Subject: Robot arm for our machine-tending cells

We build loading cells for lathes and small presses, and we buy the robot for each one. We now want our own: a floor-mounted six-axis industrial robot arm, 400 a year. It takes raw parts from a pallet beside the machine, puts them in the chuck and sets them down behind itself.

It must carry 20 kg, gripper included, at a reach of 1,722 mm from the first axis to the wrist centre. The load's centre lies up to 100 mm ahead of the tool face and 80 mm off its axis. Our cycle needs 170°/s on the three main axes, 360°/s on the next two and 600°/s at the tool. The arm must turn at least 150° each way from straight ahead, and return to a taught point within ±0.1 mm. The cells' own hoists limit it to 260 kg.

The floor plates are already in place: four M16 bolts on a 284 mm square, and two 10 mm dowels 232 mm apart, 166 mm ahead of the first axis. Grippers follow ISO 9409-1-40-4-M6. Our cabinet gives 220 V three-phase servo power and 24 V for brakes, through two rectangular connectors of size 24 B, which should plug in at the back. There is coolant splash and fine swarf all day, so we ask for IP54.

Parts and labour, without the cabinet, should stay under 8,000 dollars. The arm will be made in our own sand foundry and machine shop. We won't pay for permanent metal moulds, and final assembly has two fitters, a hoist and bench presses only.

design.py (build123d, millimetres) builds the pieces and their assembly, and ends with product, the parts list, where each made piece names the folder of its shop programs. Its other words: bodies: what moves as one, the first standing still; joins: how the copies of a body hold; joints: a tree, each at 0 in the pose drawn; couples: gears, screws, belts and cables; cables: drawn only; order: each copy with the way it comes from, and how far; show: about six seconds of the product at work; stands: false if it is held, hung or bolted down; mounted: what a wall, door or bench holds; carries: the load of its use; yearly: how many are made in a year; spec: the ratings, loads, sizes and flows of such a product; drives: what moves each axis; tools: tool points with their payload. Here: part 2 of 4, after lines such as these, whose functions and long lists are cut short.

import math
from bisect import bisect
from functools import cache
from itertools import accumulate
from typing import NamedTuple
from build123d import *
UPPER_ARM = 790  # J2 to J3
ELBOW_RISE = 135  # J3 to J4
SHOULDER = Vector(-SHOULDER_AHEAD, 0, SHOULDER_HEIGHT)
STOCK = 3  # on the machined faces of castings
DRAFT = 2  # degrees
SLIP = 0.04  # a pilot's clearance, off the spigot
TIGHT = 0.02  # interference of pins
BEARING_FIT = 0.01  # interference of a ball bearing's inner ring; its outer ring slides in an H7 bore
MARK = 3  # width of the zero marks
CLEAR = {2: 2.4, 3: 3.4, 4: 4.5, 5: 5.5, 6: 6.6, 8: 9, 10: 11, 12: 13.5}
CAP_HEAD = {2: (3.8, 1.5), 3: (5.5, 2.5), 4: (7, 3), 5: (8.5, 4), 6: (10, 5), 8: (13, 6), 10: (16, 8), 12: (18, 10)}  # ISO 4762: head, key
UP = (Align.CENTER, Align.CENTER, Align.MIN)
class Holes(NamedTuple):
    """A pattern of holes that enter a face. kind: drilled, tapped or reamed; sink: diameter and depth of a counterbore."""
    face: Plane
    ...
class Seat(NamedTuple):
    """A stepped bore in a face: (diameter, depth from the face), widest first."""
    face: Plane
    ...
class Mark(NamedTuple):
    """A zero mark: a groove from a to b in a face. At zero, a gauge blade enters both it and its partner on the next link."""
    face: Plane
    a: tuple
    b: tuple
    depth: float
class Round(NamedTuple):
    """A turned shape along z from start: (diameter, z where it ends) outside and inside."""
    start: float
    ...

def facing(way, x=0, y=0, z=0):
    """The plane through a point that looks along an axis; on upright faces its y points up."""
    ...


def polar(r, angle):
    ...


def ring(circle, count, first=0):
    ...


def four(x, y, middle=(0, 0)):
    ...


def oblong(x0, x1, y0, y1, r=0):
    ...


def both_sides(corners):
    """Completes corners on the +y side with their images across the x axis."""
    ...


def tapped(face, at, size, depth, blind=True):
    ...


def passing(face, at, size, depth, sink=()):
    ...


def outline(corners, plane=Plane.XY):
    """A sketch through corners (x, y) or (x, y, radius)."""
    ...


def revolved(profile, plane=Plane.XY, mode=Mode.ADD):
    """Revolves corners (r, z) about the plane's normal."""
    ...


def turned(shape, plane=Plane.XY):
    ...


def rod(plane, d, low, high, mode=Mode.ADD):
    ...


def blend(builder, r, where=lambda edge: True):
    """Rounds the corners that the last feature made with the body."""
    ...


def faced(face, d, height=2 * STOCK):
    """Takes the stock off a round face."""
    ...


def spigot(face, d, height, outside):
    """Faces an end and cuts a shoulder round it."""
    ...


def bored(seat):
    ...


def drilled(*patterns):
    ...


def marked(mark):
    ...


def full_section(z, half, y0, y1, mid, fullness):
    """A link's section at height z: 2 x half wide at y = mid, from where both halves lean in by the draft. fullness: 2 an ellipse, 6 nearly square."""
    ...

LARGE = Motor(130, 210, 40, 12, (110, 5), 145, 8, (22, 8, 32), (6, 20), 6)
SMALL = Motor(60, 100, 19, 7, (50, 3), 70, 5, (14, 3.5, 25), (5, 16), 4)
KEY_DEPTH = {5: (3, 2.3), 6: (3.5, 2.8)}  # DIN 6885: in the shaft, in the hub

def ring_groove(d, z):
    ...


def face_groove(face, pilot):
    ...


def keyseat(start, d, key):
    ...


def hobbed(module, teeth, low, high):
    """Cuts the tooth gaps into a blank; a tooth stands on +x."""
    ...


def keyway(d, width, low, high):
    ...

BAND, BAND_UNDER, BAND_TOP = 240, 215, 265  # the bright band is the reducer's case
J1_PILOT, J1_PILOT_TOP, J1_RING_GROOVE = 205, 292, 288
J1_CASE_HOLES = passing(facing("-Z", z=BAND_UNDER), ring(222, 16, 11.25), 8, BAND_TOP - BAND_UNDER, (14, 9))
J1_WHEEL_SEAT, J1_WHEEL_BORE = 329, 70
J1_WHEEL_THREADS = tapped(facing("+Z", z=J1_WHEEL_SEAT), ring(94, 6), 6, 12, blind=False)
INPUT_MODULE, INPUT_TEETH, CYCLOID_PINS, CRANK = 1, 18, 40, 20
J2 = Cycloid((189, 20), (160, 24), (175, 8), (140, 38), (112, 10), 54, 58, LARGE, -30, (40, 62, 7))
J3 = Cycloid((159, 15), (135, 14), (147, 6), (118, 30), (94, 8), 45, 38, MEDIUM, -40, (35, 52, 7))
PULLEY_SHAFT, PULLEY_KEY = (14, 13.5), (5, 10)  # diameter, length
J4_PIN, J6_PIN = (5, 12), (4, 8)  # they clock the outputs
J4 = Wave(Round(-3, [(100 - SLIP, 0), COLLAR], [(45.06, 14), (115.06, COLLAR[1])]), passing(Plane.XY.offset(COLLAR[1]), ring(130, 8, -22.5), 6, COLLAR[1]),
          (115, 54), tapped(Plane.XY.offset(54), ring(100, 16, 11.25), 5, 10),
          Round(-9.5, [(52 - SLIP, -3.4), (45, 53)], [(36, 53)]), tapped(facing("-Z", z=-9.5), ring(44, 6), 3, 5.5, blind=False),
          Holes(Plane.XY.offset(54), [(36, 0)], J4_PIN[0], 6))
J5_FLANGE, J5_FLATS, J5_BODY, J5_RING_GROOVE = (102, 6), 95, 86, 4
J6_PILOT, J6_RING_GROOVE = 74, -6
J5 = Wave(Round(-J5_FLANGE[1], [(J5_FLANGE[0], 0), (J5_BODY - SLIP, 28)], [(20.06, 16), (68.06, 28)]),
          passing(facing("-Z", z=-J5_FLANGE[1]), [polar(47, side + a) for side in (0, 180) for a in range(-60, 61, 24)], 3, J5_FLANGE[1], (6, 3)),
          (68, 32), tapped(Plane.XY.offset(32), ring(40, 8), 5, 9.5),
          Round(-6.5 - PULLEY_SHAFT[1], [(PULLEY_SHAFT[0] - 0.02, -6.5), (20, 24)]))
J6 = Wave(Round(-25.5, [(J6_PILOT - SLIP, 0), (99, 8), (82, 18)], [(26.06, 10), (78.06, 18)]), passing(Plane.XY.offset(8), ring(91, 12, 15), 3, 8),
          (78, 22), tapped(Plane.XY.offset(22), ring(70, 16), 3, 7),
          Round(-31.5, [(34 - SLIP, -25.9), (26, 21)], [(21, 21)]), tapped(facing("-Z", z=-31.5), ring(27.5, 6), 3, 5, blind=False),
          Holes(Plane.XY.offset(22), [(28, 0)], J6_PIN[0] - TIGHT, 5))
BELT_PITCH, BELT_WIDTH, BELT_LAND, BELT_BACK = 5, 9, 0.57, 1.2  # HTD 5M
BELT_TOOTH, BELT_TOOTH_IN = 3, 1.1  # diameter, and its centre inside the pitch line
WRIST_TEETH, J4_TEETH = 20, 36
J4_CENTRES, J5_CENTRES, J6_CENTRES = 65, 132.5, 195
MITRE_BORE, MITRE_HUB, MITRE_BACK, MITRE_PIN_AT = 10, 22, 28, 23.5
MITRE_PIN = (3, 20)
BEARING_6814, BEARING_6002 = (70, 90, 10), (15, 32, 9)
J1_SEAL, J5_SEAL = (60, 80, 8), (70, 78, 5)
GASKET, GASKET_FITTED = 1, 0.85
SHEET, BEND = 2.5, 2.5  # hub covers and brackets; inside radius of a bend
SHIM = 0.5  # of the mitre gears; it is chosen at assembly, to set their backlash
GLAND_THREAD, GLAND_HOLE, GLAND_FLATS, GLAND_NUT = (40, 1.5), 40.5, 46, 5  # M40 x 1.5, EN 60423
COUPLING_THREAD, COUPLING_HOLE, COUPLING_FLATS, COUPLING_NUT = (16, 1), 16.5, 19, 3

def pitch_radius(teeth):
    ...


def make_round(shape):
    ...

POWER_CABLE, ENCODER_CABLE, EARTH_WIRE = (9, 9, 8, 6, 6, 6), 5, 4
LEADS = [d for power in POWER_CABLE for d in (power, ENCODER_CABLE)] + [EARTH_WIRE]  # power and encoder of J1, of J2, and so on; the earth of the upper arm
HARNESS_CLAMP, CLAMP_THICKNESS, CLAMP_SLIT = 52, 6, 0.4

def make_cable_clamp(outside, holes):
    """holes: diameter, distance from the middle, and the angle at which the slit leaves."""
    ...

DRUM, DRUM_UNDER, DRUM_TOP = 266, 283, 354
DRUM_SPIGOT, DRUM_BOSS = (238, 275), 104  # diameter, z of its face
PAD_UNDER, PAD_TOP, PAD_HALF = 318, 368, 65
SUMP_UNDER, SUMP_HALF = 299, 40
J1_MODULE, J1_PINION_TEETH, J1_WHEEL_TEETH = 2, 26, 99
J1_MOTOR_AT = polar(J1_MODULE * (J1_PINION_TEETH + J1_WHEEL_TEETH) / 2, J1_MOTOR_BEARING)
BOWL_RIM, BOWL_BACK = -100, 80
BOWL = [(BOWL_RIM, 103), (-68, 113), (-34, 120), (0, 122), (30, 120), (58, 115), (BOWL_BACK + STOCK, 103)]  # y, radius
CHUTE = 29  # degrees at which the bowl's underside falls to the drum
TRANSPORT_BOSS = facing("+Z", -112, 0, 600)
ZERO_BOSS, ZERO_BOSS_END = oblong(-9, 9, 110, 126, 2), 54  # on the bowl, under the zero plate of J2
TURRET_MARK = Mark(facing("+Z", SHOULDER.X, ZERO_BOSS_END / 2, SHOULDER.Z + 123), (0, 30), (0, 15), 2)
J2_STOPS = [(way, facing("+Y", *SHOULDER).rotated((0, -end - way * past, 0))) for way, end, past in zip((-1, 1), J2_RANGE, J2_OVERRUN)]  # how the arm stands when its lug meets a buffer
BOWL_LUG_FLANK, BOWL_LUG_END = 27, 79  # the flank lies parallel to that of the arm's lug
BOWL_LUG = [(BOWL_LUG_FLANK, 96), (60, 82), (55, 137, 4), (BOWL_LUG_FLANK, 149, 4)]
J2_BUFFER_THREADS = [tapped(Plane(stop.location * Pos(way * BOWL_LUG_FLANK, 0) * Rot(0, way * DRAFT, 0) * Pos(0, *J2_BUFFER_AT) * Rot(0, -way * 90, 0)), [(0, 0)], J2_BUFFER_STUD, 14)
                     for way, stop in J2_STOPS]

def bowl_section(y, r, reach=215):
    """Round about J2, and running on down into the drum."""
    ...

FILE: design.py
@cache
def turret_skin():
    x, y = J1_MOTOR_AT
    with BuildPart() as skin:
        revolved([(0, DRUM_UNDER - 2), (DRUM / 2, DRUM_UNDER - 2), (DRUM / 2, DRUM_TOP + 1.5, 16), (0, DRUM_TOP + 1.5)])
        extrude(outline([(-140, DRUM_TOP - 2), (0, DRUM_TOP + 1), (140, DRUM_TOP - 2), (140, 380), (-140, 380)], facing("+X")), 140, both=True, mode=Mode.SUBTRACT)
        loft([bowl_section(*row) for row in BOWL])
        blend(skin, 8, lambda e: e.center().Z < 328)
        rod(Plane.XY, DRUM_SPIGOT[0] + 2 * STOCK, DRUM_SPIGOT[1] - 2, DRUM_UNDER)
        revolved([(0, DRUM_TOP), (DRUM_BOSS / 2 + 6, DRUM_TOP), (DRUM_BOSS / 2, PAD_TOP + 2), (0, PAD_TOP + 2)])
        for half, corner, under, top in ((PAD_HALF, 9, PAD_UNDER, PAD_TOP), (SUMP_HALF, SUMP_HALF - 1, SUMP_UNDER, PAD_UNDER)):  # the J1 motor's pad, and the sump under it
            plan = [(x - half - 4, 0), (x - half, y - half, corner), (x + half, y - half, corner), (x + half + 4, 0)]
            loft([outline(plan, Plane.XY.offset(z).rotated((tilt, 0, 0))) for z, tilt in ((under - 4, -1.2), (top + 5.5, 1.2))])
        extrude(outline(oblong(-32, 32, DRUM_TOP - 24, DRUM_TOP + 5, 4), facing("+Y")), 123, taper=1.2)  # seat of the harness bracket
        for way in ("-Y", "+Y"):  # boss for the transport bracket
            extrude(outline(oblong(-16, 16, -30, 2, 3), facing(way, *TRANSPORT_BOSS.origin)), 15, taper=DRAFT)
        extrude(outline(ZERO_BOSS, facing("+Y", *SHOULDER)), ZERO_BOSS_END, taper=1.2)
        for way, stop in J2_STOPS:  # stop lugs
            extrude(outline([(way * c[0], *c[1:]) for c in BOWL_LUG], stop), BOWL_LUG_END, taper=DRAFT)
    return skin.part


def drive_seats(c, centre, back):
    """What a link offers its cycloidal drive: the reducer's seat and threads, the motor's seat and threads, and two grease ports."""
    near, far = facing("-Y", centre.X, c.motor_face, centre.Z), facing("+Y", centre.X, back, centre.Z)
    return (Seat(far, [(c.flange[0] + 2, back - c.seat), (c.pilot[0], back - c.seat + c.pilot[1] + 1)]),
            tapped(far.offset(c.seat - back), c.case_at, c.case_bolts[1], 18),
            Seat(near, [(c.motor.pilot[0], c.motor.pilot[1] + 1), (c.seal[1], 20), (c.seal[0] + 6, 1 - c.motor_face)]),
            tapped(near, c.motor.bolts, c.motor.screw, 2 * c.motor.screw + 1),
            tapped(near, ring(c.motor.frame + 16, 2, 90), 8, 1 - c.motor_face, blind=False))


J2_SEAT, J2_CASE_THREADS, J2_MOTOR_SEAT, J2_MOTOR_THREADS, J2_PORTS = drive_seats(J2, SHOULDER, BOWL_BACK)
GEAR_ROOM_TOP, PINION_ROOM = 347, (66, 321)  # diameter, floor
DRUM_SEAT = Seat(facing("-Z", z=DRUM_SPIGOT[1]), [(d, GEAR_ROOM_TOP - DRUM_SPIGOT[1] + more) for d, more in ((J1_PILOT, 0), (BEARING_6814[1], BEARING_6814[2] + 0.5), (73, 14))])
DRUM_THREADS = tapped(DRUM_SEAT.face, J1_CASE_HOLES.at, 8, 22)
DRUM_PORT = tapped(facing("-Y", J1_MOTOR_AT[0], J1_MOTOR_AT[1] - SUMP_HALF - 1, 308.5), [(0, 0)], 8, 16)._replace(sink=(15, 3))  # it drains the gear room
DRUM_GREASE_WAY = Holes(DRUM_PORT.face, [(0, 0)], DRUM_PORT.drill, 66)
LEVEL_PORT = tapped(facing("+Z", 70, -40, PAD_TOP), [(0, 0)], 8, PAD_TOP - GEAR_ROOM_TOP, blind=False)  # grease that is pumped in at the base leaves here, above the gears
J1_SEAL_SEAT = Seat(facing("+Z", z=PAD_TOP), [J1_SEAL[1:]])
CAP_THREADS = tapped(J1_SEAL_SEAT.face, ring(93, 4, 45), 4, 6.5)
J1_MOTOR_SEAT = Seat(facing("+Z", *J1_MOTOR_AT, PAD_TOP), [(LARGE.pilot[0], LARGE.pilot[1] + 1)])
J1_MOTOR_THREADS = tapped(J1_MOTOR_SEAT.face, LARGE.bolts, 8, 15)
BRACKET_THREADS = tapped(facing("+Z", 0, 110, DRUM_TOP), [(-15, 0), (15, 0)], 5, 10)
BRACKET_FLAT = facing("+Z", 0, 130, DRUM_TOP)
PAD_FLAT = oblong(-53, 103, -300, -10, 50)
BOWL_NOTCH = [(-148, 359, 8), (-40, 359), (-40, 424), (-92, 411, 30), (-148, 377, 8)]
TRANSPORT_THREAD = tapped(TRANSPORT_BOSS.offset(2), [(2, 0)], 10, 16)
MOUTH = 95  # radius of the bowl's opening, at the motor


@cache
def turret_pockets():
    """The bowl's two openings, which the pattern draws."""
    keel, lip, floor = polar(MOUTH, 270 - CHUTE), polar(MOUTH, -24), DRUM_TOP + 4 - SHOULDER.Z
    with BuildPart() as pockets:
        with BuildSketch(J2_MOTOR_SEAT.face.offset(STOCK)):
            with BuildLine():
                ThreePointArc(lip, (0, MOUTH), keel)
                Polyline(keel, (keel[0] + (keel[1] - floor) / math.tan(math.radians(CHUTE)), floor), (100, floor), (128, -60), lip)
            make_face()
        extrude(amount=80, taper=-1.5)
        fillet(pockets.edges().group_by(Axis.Y)[-1], 4)
        revolved([(0, 0), (J2.pilot[0] / 2 - 4, 0, 4), (J2.pilot[0] / 2 - 2, J2.seat + STOCK), (J2.flange[0] / 2 - 2, J2.seat + STOCK), (J2.flange[0] / 2 - 1, 90), (0, 90)], facing("+Y", *SHOULDER))
        extrude(outline(BOWL_NOTCH, facing("-Y", y=BOWL_BACK + 4)), BOWL_BACK, taper=DRAFT)
    return pockets.part


@cache
def turret_hollow():
    with BuildPart() as hollow:
        revolved([(0, DRUM_SPIGOT[1] - 2), (J1_PILOT / 2 - STOCK, DRUM_SPIGOT[1] - 2), (J1_PILOT / 2 - STOCK, GEAR_ROOM_TOP - STOCK, 3), (33, GEAR_ROOM_TOP - STOCK), (33, PAD_TOP + 2), (0, PAD_TOP + 2)])
        rod(facing("+Z", *J1_MOTOR_AT), *PINION_ROOM, PAD_TOP - 6)
    return hollow.part


def make_turret():
    with BuildPart() as turret:
        add(turret_skin())
        add(turret_pockets(), mode=Mode.SUBTRACT)
        add(turret_hollow(), mode=Mode.SUBTRACT)
        spigot(DRUM_SEAT.face, DRUM_SPIGOT[0], DRUM_UNDER - DRUM_SPIGOT[1], DRUM + 4)
        extrude(outline(PAD_FLAT, J1_SEAL_SEAT.face), 2 * STOCK, mode=Mode.SUBTRACT)
        faced(J1_SEAL_SEAT.face, DRUM_BOSS + 4)
        faced(BRACKET_FLAT, 100)
        faced(TURRET_MARK.face, 60)
        marked(TURRET_MARK)
        faced(J2_SEAT.face, 2 * BOWL[-1][1] + 10)
        faced(J2_MOTOR_SEAT.face, 2 * MOUTH - 14)
        for seat in (DRUM_SEAT, J1_SEAL_SEAT, J1_MOTOR_SEAT, J2_SEAT, J2_MOTOR_SEAT):
            bored(seat)
        drilled(DRUM_THREADS, DRUM_PORT, DRUM_GREASE_WAY, LEVEL_PORT, CAP_THREADS, J1_MOTOR_THREADS, BRACKET_THREADS, TRANSPORT_THREAD, J2_CASE_THREADS, J2_MOTOR_THREADS, J2_PORTS, *J2_BUFFER_THREADS)
    return turret.part


J1_RING_TOP = DRUM_UNDER - BAND_TOP - 0.2
J1_RING = Round(0, [(272, J1_RING_TOP)], [(J1_PILOT, DRUM_SPIGOT[1] - BAND_TOP), (DRUM_SPIGOT[0] + 1, J1_RING_TOP)], 1)
J1_RING_HOLES = passing(facing("-Z"), J1_CASE_HOLES.at, 8, J1_RING.inside[0][1])
DOG_AT, DOG_SUNK = -126.5, 7  # x of its screws, depth of its slot
DOG_HEAD, DOG_FACES = (41, 8), (-14, 6)  # half width and height of its head; its outer and inner face, from the screws
DOG = both_sides([(0, DOG_HEAD[0] - SLIP), (DOG_HEAD[1], DOG_HEAD[0] - SLIP), (DOG_HEAD[1], 9, 8), (29, 9), (56, MARK / 2)])  # depth, half width; its point is the zero mark of J1
DOG_SIDE = Plane((DOG_FACES[1], 0, 0), x_dir=(0, 0, 1), z_dir=(1, 0, 0))
DOG_THREADS = tapped(facing("-Z", DOG_AT, 0, DOG_SUNK), both_sides([(0, 22), (0, 33)]), 6, J1_RING.end - DOG_SUNK, blind=False)
DOG_HOLES = passing(Plane.XY.offset(DOG_HEAD[1]), DOG_THREADS.at, DOG_THREADS.d, DOG_HEAD[1])
DOG_SLOT = oblong(-14, 9.2, -DOG_HEAD[0], DOG_HEAD[0], 3.2)
CAP = Round(0, [(102, 5), (70, 13)], [(64, 5), (47, 7), (HARNESS_CLAMP - 2, 13)])  # it roofs the cable tube, and carries the harness clamp round with the turret
CAP_HOLES = passing(Plane.XY.offset(CAP.outside[0][1]), CAP_THREADS.at, 4, CAP.outside[0][1])
ZERO_PLATE, ZERO_THICKNESS = both_sides([(5, 13, 2), (-5, 13, 2), (-5, MARK / 2), (-2, MARK / 2)]), 2.5  # its notch faces a groove in the next link
ZERO_HOLES = passing(Plane.XY.offset(ZERO_THICKNESS), [(0, -7), (0, 7)], 4, ZERO_THICKNESS)
J1_WHEEL = Round(0, [(J1_MODULE * (J1_WHEEL_TEETH + 2), 16), (76, 18)], [(J1_WHEEL_BORE + SLIP, 18)])
J1_WHEEL_HOLES = passing(Plane.XY.offset(16), J1_WHEEL_THREADS.at, 6, 16, (11, 7))
J1_PINION = Round(0, [(40, 13), (J1_MODULE * (J1_PINION_TEETH + 2), 32)], [(LARGE.shaft[0], 24.5), (34, 32)])
PINION_WASHER = (6.6, 32, 5)


def make_j1_ring():
    with BuildPart() as spacer:
        turned(J1_RING)
        extrude(outline(DOG_SLOT, DOG_THREADS.face), DOG_SUNK, mode=Mode.SUBTRACT)
        drilled(J1_RING_HOLES, DOG_THREADS)
    return spacer.part


def make_j1_dog():
    with BuildPart() as dog:
        extrude(outline(DOG, DOG_SIDE), DOG_FACES[0] - DOG_FACES[1])
        drilled(DOG_HOLES)
    return dog.part


def make_j1_cap():
    with BuildPart() as cap:
        turned(CAP)
        drilled(CAP_HOLES)
    return cap.part


def make_zero_plate():
    with BuildPart() as plate:
        extrude(outline(ZERO_PLATE), ZERO_THICKNESS)
        drilled(ZERO_HOLES)
    return plate.part


def make_j1_wheel():
    with BuildPart() as wheel:
        turned(J1_WHEEL)
        hobbed(J1_MODULE, J1_WHEEL_TEETH, 0, J1_WHEEL.outside[0][1])
        drilled(J1_WHEEL_HOLES)
    return wheel.part


def make_j1_pinion():
    with BuildPart() as pinion:
        turned(J1_PINION)
        hobbed(J1_MODULE, J1_PINION_TEETH, J1_PINION.outside[0][1], J1_PINION.end)
        keyway(LARGE.shaft[0], LARGE.key[0], 0, J1_PINION.inside[0][1])
    return pinion.part


INPUT_SLEEVE, INPUT_NECK, INPUT_END, INPUT_KEYWAY = 26, 45, 55, 23


def input_gear_blank(c):
    return Round(0, [(c.seal[0], INPUT_SLEEVE), (28, 29), (15, INPUT_NECK), (INPUT_MODULE * (INPUT_TEETH + 2), INPUT_END)], [(c.motor.shaft[0], 25), (CLEAR[6], INPUT_END)], plain=CLEAR[6])


def input_keyway(c):
    width = c.motor.key[0]
    return oblong(0, c.motor.shaft[0] / 2 + KEY_DEPTH[width][1] + 2.4, -width / 2, width / 2, 2.6)


def make_input_gear(c):
    with BuildPart() as gear:
        turned(input_gear_blank(c))
        hobbed(INPUT_MODULE, INPUT_TEETH, INPUT_NECK, INPUT_END)
        extrude(outline(input_keyway(c)), INPUT_KEYWAY, mode=Mode.SUBTRACT)
    return gear.part


def make_j2_input_gear():
    return make_input_gear(J2)


def make_j3_input_gear():
    return make_input_gear(J3)


class Bracket(NamedTuple):
    """An angle of sheet: origin between the screws of its foot, which reaches from y = back to y = toe. front: its outline in x and z."""
    back: float
    toe: float
    front: list
    foot: Holes
    eyes: list
    eye: float

    @property
    def outer(self):
        return Holes(facing("-Y", y=self.back), self.eyes, self.eye, SHEET)


HARNESS_BRACKET = Bracket(-18, 7, [(-27, 0), (27, 0), (27, 71, 24), (-27, 71, 24)], passing(Plane.XY.offset(SHEET), BRACKET_THREADS.at, 5, SHEET), [(0, 44)], GLAND_HOLE)  # below the sweep of the upper arm


def make_bracket(b):
    half, top = (max(c[k] for c in b.front) + 1 for k in (0, 1))
    with BuildPart() as bracket:
        side = [(b.toe, 0), (b.toe, SHEET), (b.back + SHEET, SHEET, BEND), (b.back + SHEET, top), (b.back, top), (b.back, 0, BEND + SHEET)]
        extrude(outline(side, facing("+X")), half, both=True)
        extrude(outline(b.front, facing("-Y")), top, both=True, mode=Mode.INTERSECT)
        drilled(b.foot, b.outer)
    return bracket.part


def make_harness_bracket():
    return make_bracket(HARNESS_BRACKET)


# ---------------------------------------------------------------- Upper arm: origin on J2, in the arm's middle plane
ARM_PARTING, ARM_WALL = 110, 8
ARM_FULLNESS = (5, 3.6)  # toward the motors, away from them
BEAM = [(40, 86, 90, 170), (128, 75, 88, 174), (216, 67, 87, 180), (304, 61, 88, 183), (392, 58, 90, 180), (480, 57, 90, 172), (568, 59, 86, 158), (656, 64, 80, 141), (750, 65, 74, 125)]  # z, half width, y from, y to
LOW_HUB = (204, 87.5, 176)  # diameter, y of its two faces
TOP_HUB = (154, 60.5, 131)
J2_LUG = (oblong(-20, 20, 121, 146, 3), 54)  # outline, y of its tip
J3_LUG = (oblong(-10, 10, UPPER_ARM - 113, UPPER_ARM - 72, 3), 55)
ARM_PADS = [facing("-Y", 35, y, z) for y, z in ((84, 125), (74, UPPER_ARM - 106))]  # beside the lugs, for the user's hose clamps


@cache
def upper_arm_skin():
    with BuildPart() as skin:
        loft([full_section(*row, ARM_PARTING, ARM_FULLNESS) for row in BEAM])
        for z, (d, near, far) in ((0, LOW_HUB), (UPPER_ARM, TOP_HUB)):
            r = d / 2
            revolved([(0, near - STOCK), (r - 2, near - STOCK), (r, ARM_PARTING, 100), (r - (far - ARM_PARTING) / 44, far - 10, 20), (r - 8, far + STOCK), (0, far + STOCK)], facing("+Y", z=z))
            blend(skin, 8)
        for corners, tip in (J2_LUG, J3_LUG):
            extrude(outline(corners, facing("-Y", y=94)), 94 - tip, taper=DRAFT)
        for pad in ARM_PADS:
            revolved([(0, -8), (10, -8), (7, 0), (0, 0)], pad)
    return skin.part


def hub_features(c, hub, z, floor):
    """The pilot for the reducer's output, its screw holes, and the cover's threads."""
    face = c.seat + c.output[1]
    return (Seat(facing("-Y", 0, hub[1], z), [(c.output[0], face - hub[1])]),
            passing(facing("+Y", 0, face + floor + 2, z), c.output_threads.at, c.output_bolts[1], floor + 2, (CAP_HEAD[c.output_bolts[1]][0] + 2, 2)),
            tapped(facing("+Y", 0, hub[2], z), ring(hub[0] - 26, 6), 4, 9))


LOW_SEAT, LOW_HOLES, LOW_COVER_THREADS = hub_features(J2, LOW_HUB, 0, 20)
TOP_SEAT, TOP_HOLES, TOP_COVER_THREADS = hub_features(J3, TOP_HUB, UPPER_ARM, 13)
HUB_RIM = 19
EARTH_BOSS = 5
ARM_EARTH_THREAD = tapped(LOW_HOLES.face.offset(EARTH_BOSS), [(0, -36)], 5, 10)._replace(sink=(18, 2))
FIXTURE_HOLES = [Holes(seat.face.offset(STOCK), ring(24, 4, 45), 8, 36) for seat in (LOW_SEAT, TOP_SEAT)]  # they hold the casting on its fixture
ARM_FLAT = facing("-Z", 0, ARM_PARTING, 2 - LOW_HUB[0] / 2)  # where the gate was
J2_ZERO = tapped(Plane(facing("-Y", 0, J2_LUG[1] + 2, 129).location * Rot(0, 0, 90)), ZERO_HOLES.at, 4, 9)
ARM_MARK = Mark(facing("-Y", 0, J3_LUG[1] + 2, UPPER_ARM - 96), (0, -19), (0, -8), 2)  # in the tip of the J3 lug
ARM_PAD_THREADS = [tapped(pad, [(0, 0)], 5, 6) for pad in ARM_PADS]


@cache
def upper_arm_hollow():
    with BuildPart() as hollow:
        loft([full_section(z, min(half - ARM_WALL, 62, 38 + (BEAM[-1][0] - z) / 7), y0 + ARM_WALL + max((130 - z) / 4, (z - 666) / 14, 0), y1 - ARM_WALL,
                           ARM_PARTING if BEAM[1][0] <= z < BEAM[-1][0] else (y0 + y1) / 2, ARM_FULLNESS)  # between the hubs the core is widest where the skin is, for an even wall
              for z, half, y0, y1 in [(70, *BEAM[0][1:]), *BEAM[1:]]])
        for hub, holes in ((LOW_HUB, LOW_HOLES), (TOP_HUB, TOP_HOLES)):
            r, depth = hub[0] / 2 - HUB_RIM, hub[2] + STOCK - holes.face.origin.Y
            revolved([(0, 0), (r, 0, 4), (r, depth), (0, depth)], holes.face)
        with Locations(LOW_HOLES.face.location * Pos(*ARM_EARTH_THREAD.at[0])):
            Cone(9, 7, EARTH_BOSS, align=UP, mode=Mode.SUBTRACT)
    return hollow.part


def make_upper_arm():
    with BuildPart() as arm:
        add(upper_arm_skin())
        add(upper_arm_hollow(), mode=Mode.SUBTRACT)
        for hub, seat, threads in ((LOW_HUB, LOW_SEAT, LOW_COVER_THREADS), (TOP_HUB, TOP_SEAT, TOP_COVER_THREADS)):
            faced(seat.face, hub[0] + 8)
            faced(threads.face, hub[0] - 8)
            bored(seat)
        faced(J2_ZERO.face, 54)
        faced(ARM_MARK.face, 40)
        marked(ARM_MARK)
        faced(ARM_FLAT, 140)
        drilled(LOW_HOLES, TOP_HOLES, LOW_COVER_THREADS, TOP_COVER_THREADS, J2_ZERO, ARM_EARTH_THREAD, *ARM_PAD_THREADS, *FIXTURE_HOLES)
    return arm.part


def make_hub_disc(hub, threads, bore, thickness):
    with BuildPart() as disc:
        with BuildSketch():
            Circle(hub[0] / 2 - 7)
            Circle(bore / 2, mode=Mode.SUBTRACT)
        extrude(amount=thickness)
        drilled(passing(Plane.XY.offset(thickness), threads.at, 4, thickness))
    return disc.part


def make_j2_hub_cover():
    return make_hub_disc(LOW_HUB, LOW_COVER_THREADS, GLAND_HOLE, SHEET)


def make_j3_hub_cover():
    return make_hub_disc(TOP_HUB, TOP_COVER_THREADS, GLAND_HOLE, SHEET)


def make_j2_hub_gasket():
    return make_hub_disc(LOW_HUB, LOW_COVER_THREADS, LOW_HUB[0] - 2 * HUB_RIM, GASKET)


def make_j3_hub_gasket():
    return make_hub_disc(TOP_HUB, TOP_COVER_THREADS, TOP_HUB[0] - 2 * HUB_RIM, GASKET)


# ---------------------------------------------------------------- Elbow: origin on J3, in the arm's middle plane
ELBOW_RIM, ELBOW_BACK = -118, 55
ELBOW_FRONT = facing("-X", -165, 0, ELBOW_RISE)
ELBOW_SLOPE = 45  # of the rear cover's seam
ELBOW_SEAM = facing("+X", 31, 0, ELBOW_RISE).rotated((0, -ELBOW_SLOPE, 0))
ELBOW_NOSE = [(-108, -56, 14), (-108, 57, 14), (-50, 61, 8), (-40, 100, 36), (36, 100, 36), (82, 0, 75), (52, -76, 50), (-20, -76, 100)]  # y, z from J4
ELBOW_TAIL = [(-108, -68, 20), (-108, 80, 20), (-66, 88, 10), (-52, 138, 36), (36, 140, 36), (54, 0, 75), (45, -92, 30), (-10, -94, 100)]  # on the seam
ELBOW_RIB = [(-160, 70), (-160, 58), (-136, 44, 30), (-98, -30), (-60, 0), (-60, 70)]
ELBOW_PADS = facing("+Z", z=ELBOW_RISE + 104)
ELBOW_PADS_AT = [(-140, 0), (-100, 0)]
ELBOW_ENTRY = facing("+Y", -80, 72, ELBOW_RISE)  # where the harness enters
J3_RANGE, PEG_PAST, PEG_RADIUS = (-160, 75), 17, 97
PEG_PLANES = [Plane(facing("+Y").location * Rot(0, 0, a - 90) * Pos(PEG_RADIUS, 0)) for a in (J3_RANGE[0] - PEG_PAST, J3_RANGE[1] + PEG_PAST)]
PEG_BOSS, PEG_BOSS_FROM = oblong(-18, 17, -25, 25, 14), 26
ELBOW_ZERO_BOSS = oblong(-15, 15, -111.5, -82, 3)


@cache
def elbow_skin():
    with BuildPart() as skin:
        loft([outline(ELBOW_NOSE, facing("+X", *ELBOW_FRONT.offset(STOCK).origin)), outline(ELBOW_TAIL, ELBOW_SEAM)])
        revolved([(0, ELBOW_RIM), (100, ELBOW_RIM, 3), (107, 0, 120), (105.8, 22, 40), (72, 97), (0, 97)], facing("+Y"))
        blend(skin, 6)
        for corners, plane in ((ELBOW_ZERO_BOSS, facing("+Y")), *((PEG_BOSS, plane) for plane in PEG_PLANES)):
            extrude(outline(corners, plane), ELBOW_BACK + STOCK, taper=1.2)
        revolved([(0, 0), (110.5, 0), (113, 40), (0, 40)], facing("+Y", y=ELBOW_BACK + STOCK), Mode.SUBTRACT)
        for way in ("-Y", "+Y"):  # stepped gusset under the nose
            extrude(outline([(c[0] if way == "-Y" else -c[0], *c[1:]) for c in ELBOW_RIB], facing(way)), 20, taper=DRAFT)
        loft([outline([(-156 + back, 76), (-156 + back, 66), (-98, 6 + back), (-60, 30), (-60, 76)], facing("-Y", y=y)) for y, back in ((-10, 0), (-56, 22))])
        for x, y in ELBOW_PADS_AT:  # pads for the user's equipment
            revolved([(0, -9), (13, -9), (10, 2), (0, 2)], facing("+Z", x, y, ELBOW_PADS.origin.Z))
        revolved([(0, -22), (41, -22), (35, 2), (0, 2)], ELBOW_ENTRY)
    return skin.part


DOME = [(0, 1, 1), (13, 0.97, 0.93), (25, 0.88, 0.81), (33, 0.71, 0.65), (37, 0.45, 0.44)]  # height over the seam, share of its width and length
DOME_MIDDLE = (-36, -8)


def dome_sections(corners, height=1.0):
    u, v = DOME_MIDDLE
    return [outline([(u + (x - u) * wide, v + (y - v) * long, r * long) for x, y, r in corners], Plane.XY.offset(h * height)) for h, wide, long in DOME]


@cache
def elbow_cover_skin():
    with BuildPart() as skin:
        loft(dome_sections(ELBOW_TAIL))
    return skin.part


J3_SEAT, J3_CASE_THREADS, J3_MOTOR_SEAT, J3_MOTOR_THREADS, J3_PORTS = drive_seats(J3, Vector(), ELBOW_BACK)
ELBOW_ROOM_NOSE = [(-101, -50, 7), (-101, 51, 7), (-45, 54, 14), (-35, 93, 29), (32, 93, 29), (72, 0, 68), (48, -54, 20), (-20, -54, 100)]
ELBOW_ROOM_TAIL = [(-98, -58, 12), (-98, 68, 12), (-58, 76, 16), (-45, 125, 26), (28, 127, 26), (44, 0, 68), (37, -76, 20), (-10, -78, 100)]
ELBOW_WINDOW = [(-100, -49, 6), (-34, -49, 6), (-22, -38, 6), (38, -38, 36), (38, 38, 36), (-22, 38, 6), (-34, 49, 6), (-100, 49, 6)]
ELBOW_MOUTH, ELBOW_MOUTH_TOP = 91, 71
ELBOW_FRONT_WALL, ELBOW_SWEEP = 18, 228
ELBOW_FRONT_THREADS = tapped(ELBOW_FRONT, J4.case_holes.at[2:], 6, 13)
ELBOW_DOWELS = Holes(ELBOW_FRONT, [polar(56, 124), polar(56, -124)], 6 - TIGHT, 8, "reamed", True)
SEAM_THREADS = tapped(ELBOW_SEAM, [(-103, -42), (-103, 55), (-8, 132), (40, 70), (44, -55)], 4, 8)
SEAM_BOSS = (10, 13)  # diameter and depth of the metal round each of these threads
ELBOW_PAD_THREADS = tapped(ELBOW_PADS, ELBOW_PADS_AT, 5, 6)
PEG_SEATS = [Seat(plane.offset(ELBOW_BACK), [(20, 24)]) for plane in PEG_PLANES]
J3_BUFFER = (19.5, 34, 15)  # bore, outside, length
PEG = Round(-PEG_SEATS[0].steps[0][1], [(PEG_SEATS[0].steps[0][0] + 2 * TIGHT, J3_BUFFER[2]), (26, J3_BUFFER[2] + 2)])
J3_ZERO = tapped(Plane(facing("-Z", 0, ELBOW_BACK - 5, -108).location * Rot(0, 0, 90)), ZERO_HOLES.at, 4, 9)
ENTRY_SEAT = Seat(ELBOW_ENTRY, [(GLAND_HOLE, 10)])
ENTRY_FACE, ENTRY_WALL, ENTRY_RECESS = 76, 8, 56
COUPLING_SPOT = Holes(facing("+Z", -8, -8, 88), [(0, 0)], 44, 10)  # on the floor of the belt room
COUPLING_THREADS = tapped(COUPLING_SPOT.face.offset(-COUPLING_SPOT.depth).rotated((0, 0, -90)), [(-8, 0), (8, 0)], 4, 7)

COUPLING_BRACKET = Bracket(-14, 7, [(-14, 0), (14, 0), (14, 10), (25, 18), (25, 66, 10), (-25, 66, 10), (-25, 18), (-14, 10)],
                           passing(Plane.XY.offset(SHEET), COUPLING_THREADS.at, 4, SHEET), [(x, z) for z in (28, 54) for x in (-13, 13)], COUPLING_HOLE)  # its eyes: J3 to J6
LEAD_WAY, LEAD_CLAMP, LEADS_OFF = facing("+Z", 46, -64, 81), 26, 5  # the leads of the J3 motor pass a rubber clamp, which shuts the belt room
LEAD_HOLE = Holes(LEAD_WAY.offset(10), [(0, 0)], 25, 24)


@cache
def elbow_pockets():
    """The bowl's two openings, which the pattern draws."""
    with BuildPart() as pockets:
        with BuildSketch(J3_MOTOR_SEAT.face.offset(STOCK)) as mouth:
            Circle(ELBOW_MOUTH)
            split(bisect_by=Plane.XZ.offset(-ELBOW_MOUTH_TOP))
            fillet(mouth.vertices().group_by(Axis.Y)[-1], 14)
        extrude(amount=85, taper=-1.5)
        fillet(pockets.edges().group_by(Axis.Y)[-1], 2)
        revolved([(0, 0), (J3.pilot[0] / 2 - 3.5, 0, 3), (J3.pilot[0] / 2 - 2, J3.seat + STOCK), (J3.flange[0] / 2 - 2, J3.seat + STOCK), (J3.flange[0] / 2 - 1, 66), (0, 66)], facing("+Y"))
    return pockets.part


@cache
def elbow_hollow():
    inward = lambda depth: facing("+X", *ELBOW_FRONT.offset(-depth).origin)
    with BuildPart() as hollow:
        loft([outline(ELBOW_ROOM_NOSE, inward(ELBOW_FRONT_WALL)), outline(ELBOW_ROOM_TAIL, ELBOW_SEAM)])
        extrude(outline(ELBOW_WINDOW, inward(-STOCK)), ELBOW_FRONT_WALL + STOCK + 2)
        rod(ELBOW_ENTRY, ENTRY_RECESS, -30, -ENTRY_WALL)
        extrude(outline(PEG_BOSS, PEG_PLANES[0].offset(PEG_BOSS_FROM)), ELBOW_BACK, mode=Mode.SUBTRACT)
        with Locations(*SEAM_THREADS.seats(-SEAM_BOSS[1])):
            Cylinder(SEAM_BOSS[0] / 2, SEAM_BOSS[1], align=UP, mode=Mode.SUBTRACT)
    return hollow.part


def make_elbow_housing():
    with BuildPart() as elbow:
        add(elbow_skin())
        add(elbow_pockets(), mode=Mode.SUBTRACT)
        add(elbow_hollow(), mode=Mode.SUBTRACT)
        faced(ELBOW_FRONT, 260)
        faced(J3_SEAT.face, ELBOW_SWEEP, 12)
        faced(J3_MOTOR_SEAT.face, 2 * ELBOW_MOUTH_TOP - 4)
        faced(ELBOW_PADS, 340)
        faced(ELBOW_ENTRY, ENTRY_FACE)
        faced(J3_ZERO.face, 110)
        for seat in (J3_SEAT, J3_MOTOR_SEAT, ENTRY_SEAT, *PEG_SEATS):
            bored(seat)
        drilled(J3_CASE_THREADS, J3_MOTOR_THREADS, J3_PORTS, J3_ZERO, ELBOW_FRONT_THREADS, ELBOW_DOWELS, SEAM_THREADS, ELBOW_PAD_THREADS, LEAD_HOLE, COUPLING_SPOT, COUPLING_THREADS)
    return elbow.part


ELBOW_COVER_HOLES = passing(Plane.XY.offset(30), SEAM_THREADS.at, 4, 30, (12, 23))


@cache
def elbow_cover_hollow():
    with BuildPart() as hollow:
        loft(dome_sections(ELBOW_ROOM_TAIL, 0.87))
        with Locations(*SEAM_THREADS.at):  # bosses round the screws
            Cone(10, 11, 30, align=UP, mode=Mode.SUBTRACT)
    return hollow.part


def make_elbow_cover():
    with BuildPart() as cover:
        add(elbow_cover_skin())
        add(elbow_cover_hollow(), mode=Mode.SUBTRACT)
        drilled(ELBOW_COVER_HOLES)
    return cover.part


def make_elbow_gasket():
    with BuildPart() as gasket:
        extrude(outline(ELBOW_TAIL), GASKET)
        extrude(outline(ELBOW_ROOM_TAIL), GASKET, mode=Mode.SUBTRACT)
        drilled(passing(Plane.XY.offset(GASKET), SEAM_THREADS.at, 4, GASKET))
    return gasket.part


def make_lead_clamp():
    return make_cable_clamp(LEAD_CLAMP, [(POWER_CABLE[2], LEADS_OFF, 90), (ENCODER_CABLE, LEADS_OFF, 270)])


def make_j3_stop_peg():
    return make_round(PEG)


def make_coupling_bracket():
    return make_bracket(COUPLING_BRACKET)


# ---------------------------------------------------------------- J4 drive: z toward the wrist, x toward the motor
J4_PLATE_R, J4_PLATE_WING, J4_PLATE_THICKNESS = 72, oblong(0, 104, -53, 53, 10), 10
J4_PLATE_SEAT = Seat(Plane.XY.offset(J4_PLATE_THICKNESS), [(100, 3.5), (66, J4_PLATE_THICKNESS)])
J4_PLATE_HOLES = passing(J4_PLATE_SEAT.face, ELBOW_FRONT_THREADS.at, 6, J4_PLATE_THICKNESS)
J4_PLATE_DOWEL = Holes(J4_PLATE_SEAT.face, ELBOW_DOWELS.at[:1], 6, J4_PLATE_THICKNESS, "reamed")  # the first dowel locates the plate
J4_PLATE_SLOT = (7, J4_PLATE_DOWEL.d + SLIP)
J4_PLATE_SLOT_FACE = Plane(J4_PLATE_SEAT.face.location * Pos(*ELBOW_DOWELS.at[1]) * Rot(0, 0, 90))
J4_PLATE_THREADS = tapped(J4_PLATE_SEAT.face, J4.case_holes.at[:2], 6, J4_PLATE_THICKNESS, blind=False)
MOTOR_PLATE, MOTOR_PLATE_THICKNESS, MOTOR_SLOTS, MOTOR_SLOT_TRAVEL = oblong(-30, 30, -47, 47, 5), 5, (12, 41.5), 4
J4_POST = 25
J4_POST_THREADS = tapped(J4_PLATE_SEAT.face, four(*MOTOR_SLOTS, (J4_CENTRES, 0)), 4, J4_PLATE_THICKNESS, blind=False)
J4_ZERO = tapped(Plane(J4_PLATE_SEAT.face.location * Pos(77, 0)), ZERO_HOLES.at, 4, J4_PLATE_THICKNESS, blind=False)
OUTPUT_RING = Round(-8, [(138, 18), (88 - SLIP, 22)], [(J4.output[0], 0), (35, 22)])
OUTPUT_RING_HOLES = passing(Plane.XY.offset(OUTPUT_RING.outside[0][1]), J4.output_threads.at, 5, OUTPUT_RING.outside[0][1], (9.5, 6))
OUTPUT_RING_DOWEL = Holes(Plane.XY.offset(OUTPUT_RING.end), J4.dowel.at, J4_PIN[0] - TIGHT, OUTPUT_RING.end, "reamed")
OUTPUT_RING_THREADS = tapped(Plane.XY.offset(OUTPUT_RING.outside[0][1]), ring(116, 8, 22.5), 6, 13)
OUTPUT_RING_MARK = oblong(66, 72, -MARK / 2, MARK / 2)  # zero mark of J4
J4_CABLE_TUBE = Round(-104, [(33, 0), (34.9, 22), (54, 25.5)], [(25, 25.5)], 0.3, 25)
J4_TUBE_THREADS = tapped(OUTPUT_RING_DOWEL.face, ring(45, 3), 3, 7)
J4_TUBE_HOLES = passing(Plane.XY.offset(J4_CABLE_TUBE.end), J4_TUBE_THREADS.at, 3, J4_CABLE_TUBE.end - OUTPUT_RING.end)


def make_j4_plate():
    with BuildPart() as plate:
        with BuildSketch() as shape:
            Circle(J4_PLATE_R)
            add(outline(J4_PLATE_WING))
            fillet([v for v in shape.vertices() if 0 < v.X < J4_PLATE_R], 10)
        extrude(amount=J4_PLATE_THICKNESS)
        bored(J4_PLATE_SEAT)
        drilled(J4_PLATE_HOLES, J4_PLATE_DOWEL, J4_PLATE_THREADS, J4_POST_THREADS, J4_ZERO)
        with BuildSketch(J4_PLATE_SLOT_FACE):
            SlotOverall(*J4_PLATE_SLOT)
        extrude(amount=-J4_PLATE_THICKNESS, mode=Mode.SUBTRACT)
    return plate.part


def make_j4_output_ring():
    with BuildPart() as output:
        turned(OUTPUT_RING)
        extrude(outline(OUTPUT_RING_MARK), OUTPUT_RING.end, both=True, mode=Mode.SUBTRACT)
        drilled(OUTPUT_RING_HOLES, OUTPUT_RING_DOWEL, OUTPUT_RING_THREADS, J4_TUBE_THREADS)
    return output.part


def make_j4_cable_tube():
    with BuildPart() as tube:
        turned(J4_CABLE_TUBE)
        drilled(J4_TUBE_HOLES)
    return tube.part


MOTOR_PLATE_SEAT = Seat(facing("-Z"), [(SMALL.pilot[0], MOTOR_PLATE_THICKNESS)])
MOTOR_PLATE_THREADS = tapped(facing("-Z"), SMALL.bolts, SMALL.screw, MOTOR_PLATE_THICKNESS, blind=False)


def make_motor_plate():
    with BuildPart() as plate:
        with BuildSketch():
            add(outline(MOTOR_PLATE))
            with Locations(*four(*MOTOR_SLOTS)):  # the slots set the belt's tension
                SlotCenterToCenter(MOTOR_SLOT_TRAVEL, CLEAR[4], mode=Mode.SUBTRACT)
        extrude(amount=MOTOR_PLATE_THICKNESS)
        bored(MOTOR_PLATE_SEAT)
        drilled(MOTOR_PLATE_THREADS)
    return plate.part


PULLEY_GROOVE, PULLEY_FACE = 3.3, 10.5
WRIST_TIP, J4_TIP = (round(2 * (pitch_radius(n) - BELT_LAND), 2) for n in (WRIST_TEETH, J4_TEETH))
WRIST_MOTOR_PULLEY = Round(0, [(24, 10), (35, 11.5), (WRIST_TIP, 22)], [(SMALL.shaft[0], 22)], 0.3)
WRIST_PULLEY = Round(0, [(21, 3.5), (WRIST_TIP, 14), (35, 16)], [(PULLEY_SHAFT[0], 14), (21, 16)], 0.3)
J4_MOTOR_PULLEY = Round(0, [(24, 10), (61, 11.5), (J4_TIP, 22)], [(SMALL.shaft[0], 22)], 0.3)
J4_PULLEY = Round(-3, [(58, 3.5), (61, 5), (J4_TIP, 15.5)], [(52, 0), (36, 15.5)], 0.3)
J4_PULLEY_HOLES = passing(Plane.XY.offset(J4_PULLEY.end), J4.input_threads.at, 3, J4_PULLEY.end)


def toothed_span(blank):
    high = next(z for d, z in blank.outside if d in (WRIST_TIP, J4_TIP))
    return high - PULLEY_FACE, high


def make_pulley(blank, teeth, holes=None):
    with BuildPart() as pulley:
        turned(blank)
        with BuildSketch(Plane.XY.offset(toothed_span(blank)[0])):
            with PolarLocations(pitch_radius(teeth) - BELT_TOOTH_IN + 1, teeth):
                SlotCenterToCenter(2, PULLEY_GROOVE)
        extrude(amount=PULLEY_FACE, mode=Mode.SUBTRACT)
        if holes:
            drilled(holes)
        else:
            keyway(blank.inside[0][0], PULLEY_KEY[0], 0, blank.inside[0][1])
    return pulley.part


def make_wrist_motor_pulley():
    return make_pulley(WRIST_MOTOR_PULLEY, WRIST_TEETH)


def make_wrist_pulley():
    return make_pulley(WRIST_PULLEY, WRIST_TEETH)


def make_j4_motor_pulley():
    return make_pulley(J4_MOTOR_PULLEY, J4_TEETH)


def make_j4_pulley():
    return make_pulley(J4_PULLEY, J4_TEETH, J4_PULLEY_HOLES)


# ---------------------------------------------------------------- Forearm tube: origin on its rear face, z toward the wrist, y up
TUBE_D, TUBE_LENGTH, TUBE_FLANGE_D, TUBE_FLANGE = 98, 264, 132, 9
TUBE_PLATE = [(-57, 0), (-55, -54, 12), (55, -54, 12), (57, 0), (55, 54, 12), (-55, 54, 12)]
TUBE_PADS = facing("+Y", y=55)
TUBE_PADS_AT = [(0, 82), (0, 168)]
TUBE_SPIGOT = (90, 4)


@cache
def forearm_skin():
    r, back, end = TUBE_D / 2, TUBE_LENGTH - TUBE_FLANGE - 2, TUBE_LENGTH + TUBE_SPIGOT[1]
    with BuildPart() as skin:
        extrude(outline([(-60, back), (0, back - 1.2), (60, back), (60, end + 2), (-60, end + 2)], facing("+X")), 60, both=True)
        extrude(outline(TUBE_PLATE), end + 2, mode=Mode.INTERSECT)
        revolved([(0, -2), (TUBE_FLANGE_D / 2, -2), (TUBE_FLANGE_D / 2, TUBE_FLANGE + 1.5), (r, TUBE_FLANGE + 3.5, 3), (r, TUBE_LENGTH - 4), (0, TUBE_LENGTH - 4)])
        blend(skin, 3)
        for x, z in TUBE_PADS_AT:  # pads for the user's hose clamps
            revolved([(0, -11), (14, -11), (10, 2), (0, 2)], facing("+Y", x, TUBE_PADS.origin.Y, z))
    return skin.part


TUBE_BORE = 82
TUBE_SEAT = Seat(facing("-Z"), [(88, 8)])
TUBE_REAR_HOLES = passing(facing("-Z"), OUTPUT_RING_THREADS.at, 6, TUBE_FLANGE)
TUBE_FRONT_HOLES = passing(Plane.XY.offset(TUBE_LENGTH), four(46, 44), 8, TUBE_FLANGE)
TUBE_PAD_THREADS = tapped(TUBE_PADS, TUBE_PADS_AT, 5, 8)
TUBE_NECK = 103  # inside this diameter the flanges' backs stay as cast
FOREARM_WASHER, FORK_WASHER = (6.4, 11, 1.6), (8.4, 15, 1.6)  # ISO 7092
WRIST_CLAMP_SEAT = Seat(TUBE_FRONT_HOLES.face.offset(TUBE_SPIGOT[1]), [(85, 26)])
WRIST_LEADS_AT, WRIST_BEARINGS = 35, (260, 246, 278, 290)  # where the leads of J5 and J6 pass the wrist clamp


def make_forearm_tube():
    with BuildPart() as tube:
        add(forearm_skin())
        rod(Plane.XY, TUBE_BORE, -10, TUBE_LENGTH + 10, Mode.SUBTRACT)
        faced(TUBE_SEAT.face, TUBE_FLANGE_D + 4)
        spigot(TUBE_FRONT_HOLES.face.offset(TUBE_SPIGOT[1]), TUBE_SPIGOT[0] - SLIP, TUBE_SPIGOT[1], 180)
        for low in (TUBE_FLANGE, TUBE_LENGTH - TUBE_FLANGE - 6):  # seats of the screw heads
            revolved(oblong(TUBE_NECK / 2, 90, low, low + 6), mode=Mode.SUBTRACT)
        for x, z in TUBE_PADS_AT:
            faced(facing("+Y", x, TUBE_PADS.origin.Y, z), 30)
        bored(TUBE_SEAT)
        bored(WRIST_CLAMP_SEAT)
        drilled(TUBE_REAR_HOLES, TUBE_FRONT_HOLES, TUBE_PAD_THREADS)
    return tube.part


def make_wrist_clamp():
    return make_cable_clamp(WRIST_CLAMP_SEAT.steps[0][0] + 1, [(d, WRIST_LEADS_AT, a) for d, a in zip(LEADS[8:], WRIST_BEARINGS)])


# ---------------------------------------------------------------- Wrist fork, covers and head: origin at the wrist centre
FORK_END, FORK_SIDE, CHEEK_IN = 239, 66, 52
FORK_R = (60, 57.5)  # in the middle, at the covers
COVER = [(0, 57.5, 0, FORK_END, 12), (6, 57, 0, FORK_END - 0.5, 12), (23, 43, 6, 215, 8)]  # height, half width, centre of its nose, tail, corner
HEAD_FACE, HEAD_D, HEAD_SIDE, HEAD_HUB = 78, 100, 50, 104


def cheek(r, nose, tail, corner, plane):
    """Round in front, with two rounded corners behind."""
    with BuildSketch(plane, mode=Mode.PRIVATE) as sketch:
        with BuildLine():
            ThreePointArc((nose, r), (nose - r, 0), (nose, -r))
            FilletPolyline((nose, -r), (tail, -r), (tail, r), (nose, r), radius=corner)
        make_face()
    return sketch.sketch


@cache
def fork_skin():
    side = FORK_SIDE + STOCK
    with BuildPart() as skin:
        loft([cheek(FORK_R[bool(y)], 0, FORK_END + (2 if y else 4), 12, facing("-Y", y=y)) for y in (-side, 0, side)], ruled=True)
    return skin.part


@cache
def head_skin():
    side = HEAD_SIDE + 2
    with BuildPart() as skin:
        revolved([(0, -side), (HEAD_HUB / 2 - 2, -side), (HEAD_HUB / 2 + 1, 0, 300), (HEAD_HUB / 2 - 2, side), (0, side)], facing("+Y"))
        revolved([(0, 5), (42, 5), (HEAD_D / 2 - 0.5, 50, 60), (HEAD_D / 2, HEAD_FACE + 2), (0, HEAD_FACE + 2)], facing("-X"))
        blend(skin, 10)
    return skin.part


NEAR_SIDE, FAR_SIDE = facing("-Y", y=-FORK_SIDE), Plane((0, FORK_SIDE, 0), x_dir=(1, 0, 0), z_dir=(0, 1, 0))
J5_RANGE, J5_OVERRUN = 130, 1.5
J5_STOP = [tuple(Vector(along, -HEAD_D / 2).rotate(Axis.Z, 180 - J5_RANGE - J5_OVERRUN))[:2] for along in (76, 62)]  # the flank of a rib on the fork's root, on which the head's barrel lands
FORK_ROOT = 95.5
FORK_GAP = both_sides([(-70, 70), (123, 70), (FORK_ROOT, 33, 10), (FORK_ROOT, J5_STOP[0][1], 2), *J5_STOP])  # the head swings in here
FORK_WINDOW = oblong(100.5, 227, -37, 37, 8)
FORK_ROOM, FORK_ROOM_HALF = both_sides([(101, 30, 5), (119, 53, 5), (218, 53, 5), (227, 36)]), 38
FORK_MARK = Mark(FAR_SIDE, (-62, 0), (-56.5, 0), FORK_SIDE - CHEEK_IN + 0.5)
MOTOR_LEDGE = 55  # y of the motor plates' seats
J5_SEAT = Seat(NEAR_SIDE.offset(-J5_FLANGE[1]), [(J5_BODY, FORK_SIDE - CHEEK_IN - J5_FLANGE[1] + 1)])
J5_CASE_THREADS = tapped(J5_SEAT.face, J5.case_holes.at, 3, FORK_SIDE - CHEEK_IN - J5_FLANGE[1], blind=False)
SUPPORT_SEAT = Seat(FAR_SIDE, [BEARING_6814[1:], (J5_SEAL[1], FORK_SIDE - CHEEK_IN + 1)])  # for bearing and lip seal: the reducer alone locates the head, and this bearing floats clear of the ledge
J5_PLATE_THREADS, J6_PLATE_THREADS = (tapped(side.offset(MOTOR_LEDGE - FORK_SIDE), four(*MOTOR_SLOTS, (x, 0)), 4, 9) for side, x in ((NEAR_SIDE, J5_CENTRES), (FAR_SIDE, J6_CENTRES)))
COVER_SCREWS = [(x, way * z) for x, z in ((2, 52), (100, 52), (197, 52), (233, 33)) for way in (1, -1)]
NEAR_COVER_THREADS, FAR_COVER_THREADS = (tapped(side, COVER_SCREWS, 4, 9) for side in (NEAR_SIDE, FAR_SIDE))
FORK_SEAT = Seat(facing("+X", FORK_END), [(TUBE_SPIGOT[0], TUBE_SPIGOT[1] + 1)])
FORK_THREADS = tapped(FORK_SEAT.face, TUBE_FRONT_HOLES.at, 8, 18)


def plate_recess(x):
    return oblong(x - 32.5, x + 32.5, -48, 48, 5.5)


def flange_recess(plane=Plane.XY):
    with BuildSketch(plane, mode=Mode.PRIVATE) as recess:
        Circle(J5_FLANGE[0] / 2 + 0.5)
        Rectangle(2 * J5_FLATS, J5_FLATS + 1, mode=Mode.INTERSECT)
        fillet([v for v in recess.vertices() if abs(v.Y) > 1], 10)
    return recess.sketch


@cache
def fork_hollow():
    side = FORK_SIDE + STOCK
    with BuildPart() as hollow:
        extrude(outline(FORK_WINDOW, facing("-Y")), side, both=True)
        extrude(outline(FORK_ROOM, facing("-Y")), FORK_ROOM_HALF, both=True)
        rod(FORK_SEAT.face, TUBE_BORE + 2, -22, 4)
    return hollow.part


@cache
def fork_gap():
    side = FORK_SIDE + STOCK
    with BuildPart() as gap:
        extrude(outline(FORK_GAP, facing("-Y")), CHEEK_IN, both=True)
        rod(facing("-Y"), J5_BODY - 2 * STOCK, 0, side)
        rod(facing("+Y"), J5_SEAL[1] - 2 * STOCK, 0, side)
    return gap.part


def make_wrist_fork():
    with BuildPart() as fork:
        add(fork_skin())
        add(fork_gap(), mode=Mode.SUBTRACT)
        add(fork_hollow(), mode=Mode.SUBTRACT)
        for side, x in ((NEAR_SIDE, J5_CENTRES), (FAR_SIDE, J6_CENTRES)):
            faced(side, 3 * FORK_END)
            extrude(outline(plate_recess(x), side), MOTOR_LEDGE - FORK_SIDE, mode=Mode.SUBTRACT)
        faced(FORK_SEAT.face, 200)
        extrude(flange_recess(NEAR_SIDE), -J5_FLANGE[1], mode=Mode.SUBTRACT)
        marked(FORK_MARK)
        for seat in (J5_SEAT, SUPPORT_SEAT, FORK_SEAT):
            bored(seat)
        drilled(J5_CASE_THREADS, J5_PLATE_THREADS, J6_PLATE_THREADS, NEAR_COVER_THREADS, FAR_COVER_THREADS, FORK_THREADS)
    return fork.part


COVER_ROOM = [(0, 46.5, 0, 227.5, 8), (6, 46, 0, 227, 8), (18.5, 40, 6, 214, 6)]
COVER_HOLES = passing(Plane.XY.offset(20), COVER_SCREWS, 4, 20, (7.6, 16))
COVER_SEAM = 206  # the groove across its tail


@cache
def side_cover_hollow():
    with BuildPart() as hollow:
        loft([cheek(*row[1:], Plane.XY.offset(row[0])) for row in COVER_ROOM], ruled=True)
        fillet(hollow.edges().group_by(Axis.Z)[-1], 2.5)
    return hollow.part


@cache
def side_cover_skin():
    top = COVER[-1][0]
    with BuildPart() as skin:
        loft([cheek(*row[1:], Plane.XY.offset(row[0])) for row in COVER], ruled=True)
        fillet(skin.edges().group_by(Axis.Z)[-1], 5)
        for z, grow in ((top - 1.2, 0), (top + 0.3, 2.5)):  # the long crease
            with BuildSketch(Plane.XY.offset(z)):
                with BuildLine():
                    ThreePointArc((40 - 8 * grow, grow - 16), (120, -21 + grow), (200 + grow, -21 + grow))
                    Line((200 + grow, -21 + grow), (200 + grow, -28 - grow))
                    ThreePointArc((200 + grow, -28 - grow), (120, -26 - grow), (40 - 8 * grow, grow - 16))
                make_face()
        loft(mode=Mode.SUBTRACT)
        seam = lambda x, sunk: outline([(-70, 7), (-56.5 + sunk, 7), (-43 + sunk / 2, top - sunk, 5), (43 - sunk / 2, top - sunk, 5), (56.5 - sunk, 7), (70, 7), (70, 30), (-70, 30)], facing("+X", x))
        loft([seam(COVER_SEAM - 1.5, -0.6), seam(COVER_SEAM, 1.2), seam(COVER_SEAM + 1.5, -0.6)], ruled=True, mode=Mode.SUBTRACT)
    return skin.part


def make_side_cover():
    with BuildPart() as cover:
        add(side_cover_skin())
        add(side_cover_hollow(), mode=Mode.SUBTRACT)
        drilled(COVER_HOLES)
    return cover.part


def make_side_gasket():
    with BuildPart() as gasket:
        extrude(cheek(*COVER[0][1:], Plane.XY), GASKET)
        extrude(cheek(48.5, 0, 228, 5, Plane.XY), GASKET, mode=Mode.SUBTRACT)
        drilled(passing(Plane.XY.offset(GASKET), COVER_SCREWS, 4, GASKET))
    return gasket.part


HEAD_SUNK, HEAD_WALL, HEAD_BORE = 22, 6, 50  # depth of the J5 output in the head, and the wall under it
HEAD_OUTPUT_SEAT = Seat(facing("-Y", y=-HEAD_SIDE), [(J5_BODY + 3, HEAD_SUNK - 3), (J5.output[0], HEAD_SUNK)])
HEAD_OUTPUT_HOLES = passing(HEAD_OUTPUT_SEAT.face.offset(-HEAD_SUNK), J5.output_threads.at, 5, HEAD_WALL)
HEAD_O_RING = 59  # round those screws, on the face of the J5 output
HEAD_TRUNNION_SEAT = Seat(facing("+Y", y=HEAD_SIDE), [(HEAD_BORE, 2 * HEAD_SIDE - HEAD_SUNK - HEAD_WALL)])
HEAD_TRUNNION_THREADS = tapped(HEAD_TRUNNION_SEAT.face, ring(59, 6, 30), 4, 10)
J6_SEAT = Seat(facing("-X", -HEAD_FACE), [(J6_PILOT, 26.5)])
J6_CASE_THREADS = tapped(J6_SEAT.face, J6.case_holes.at, 3, 9)
HEAD_PORTS = tapped(facing("+X", HEAD_HUB / 2 + 1), [(-14, 0), (14, 0)], 8, (HEAD_HUB - HEAD_BORE) / 2 + 2, blind=False)._replace(sink=(15, 3))  # grease of the mitre gears, in and out
HEAD_MARK = Mark(HEAD_TRUNNION_SEAT.face, (HEAD_FACE + 4, 0), (55, 0), 2.5)  # from the fork's mark to that of the J6 reducer


@cache
def head_hollow():
    with BuildPart() as hollow:
        rod(facing("+Y"), HEAD_BORE - 2 * STOCK, HEAD_SUNK + HEAD_WALL + STOCK - HEAD_SIDE, HEAD_SIDE + 2)
        revolved([(0, 0), (18, 0), (22, 40), (22, 54), (34, 54), (34, HEAD_FACE + 2), (0, HEAD_FACE + 2)], facing("-X"))
    return hollow.part


def make_wrist_head():
    with BuildPart() as head:
        add(head_skin())
        add(head_hollow(), mode=Mode.SUBTRACT)
        for seat in (HEAD_OUTPUT_SEAT, HEAD_TRUNNION_SEAT, J6_SEAT):
            faced(seat.face, HEAD_HUB + 20)
            bored(seat)
        marked(HEAD_MARK)
        face_groove(HEAD_OUTPUT_HOLES.face, HEAD_O_RING)
        drilled(HEAD_OUTPUT_HOLES, HEAD_TRUNNION_THREADS, J6_CASE_THREADS, HEAD_PORTS)
    return head.part


# Trunnion and bevel shafts: z from the wrist centre
# The inner 6002 takes the gears' thrust on its shoulder; the outer one floats on a wave washer. A lip seal between them keeps the grease from the belt.
J6_SEAL, J6_SEAL_AT = (20, 28, 6), 49
BEARINGS_END, TRUNNION_END, TRUNNION_RING_GROOVE = 66.5, 68.5, 44  # the 6814 and the outer 6002 end where the pulley begins
TRUNNION = Round(30, [(HEAD_BORE - SLIP, HEAD_SIDE), (BEARING_6814[0] + BEARING_FIT, BEARINGS_END), (76, TRUNNION_END)],
                 [(BEARING_6002[1], 39), (28, 41), (24, J6_SEAL_AT), (J6_SEAL[1], 56), (BEARING_6002[1], TRUNNION_END)])
TRUNNION_HOLES = passing(Plane.XY.offset(TRUNNION.end), HEAD_TRUNNION_THREADS.at, 4, TRUNNION.end - HEAD_SIDE, (7.5, 6.5))
CROSS_SHAFT = Round(12, [(MITRE_BORE - 0.02, MITRE_BACK), (19, TRUNNION.start - SHIM), (BEARING_6002[0] + BEARING_FIT, BEARINGS_END - 0.2), (PULLEY_SHAFT[0] - 0.02, BEARINGS_END + PULLEY_SHAFT[1])], edge=0.3)
SPACER_END = BEARINGS_END - BEARING_6002[2]
BEARING_SPACER = Round(TRUNNION.inside[0][1], [(J6_SEAL[0], SPACER_END)], [(BEARING_6002[0] + 0.1, SPACER_END)])  # the seal's track; it carries the pulley screw's force past the balls
CROSS_SHAFT_END = tapped(Plane.XY.offset(CROSS_SHAFT.end), [(0, 0)], 4, 10)
MITRE_PIN_HOLE = Holes(facing("+X", MITRE_BORE / 2, 0, MITRE_PIN_AT), [(0, 0)], MITRE_PIN[0] - TIGHT, MITRE_BORE, "reamed")
J6_INPUT_FACE = HEAD_FACE + J6.shaft.start
STUB_SHAFT = Round(12, [(MITRE_BORE - 0.02, MITRE_BACK), (16, J6_INPUT_FACE - 4), (38, J6_INPUT_FACE + 3)], edge=0.3)
STUB_SEAT = Seat(Plane.XY.offset(STUB_SHAFT.end), [(34, 3 + SHIM)])
STUB_HOLES = passing(Plane.XY.offset(J6_INPUT_FACE - SHIM), J6.input_threads.at, 3, 4 - SHIM)
STUB_SHIM = Round(0, [(33.5, SHIM)], [(21, SHIM)], 0)


def make_trunnion():
    with BuildPart() as trunnion:
        turned(TRUNNION)
        ring_groove(HEAD_BORE, TRUNNION_RING_GROOVE)
        drilled(TRUNNION_HOLES)
    return trunnion.part


def make_cross_shaft():
    with BuildPart() as shaft:
        turned(CROSS_SHAFT)
        keyseat(Pos(0, 0, BEARINGS_END), PULLEY_SHAFT[0], PULLEY_KEY)
        drilled(CROSS_SHAFT_END, MITRE_PIN_HOLE)
    return shaft.part


def make_bearing_spacer():
    return make_round(BEARING_SPACER)
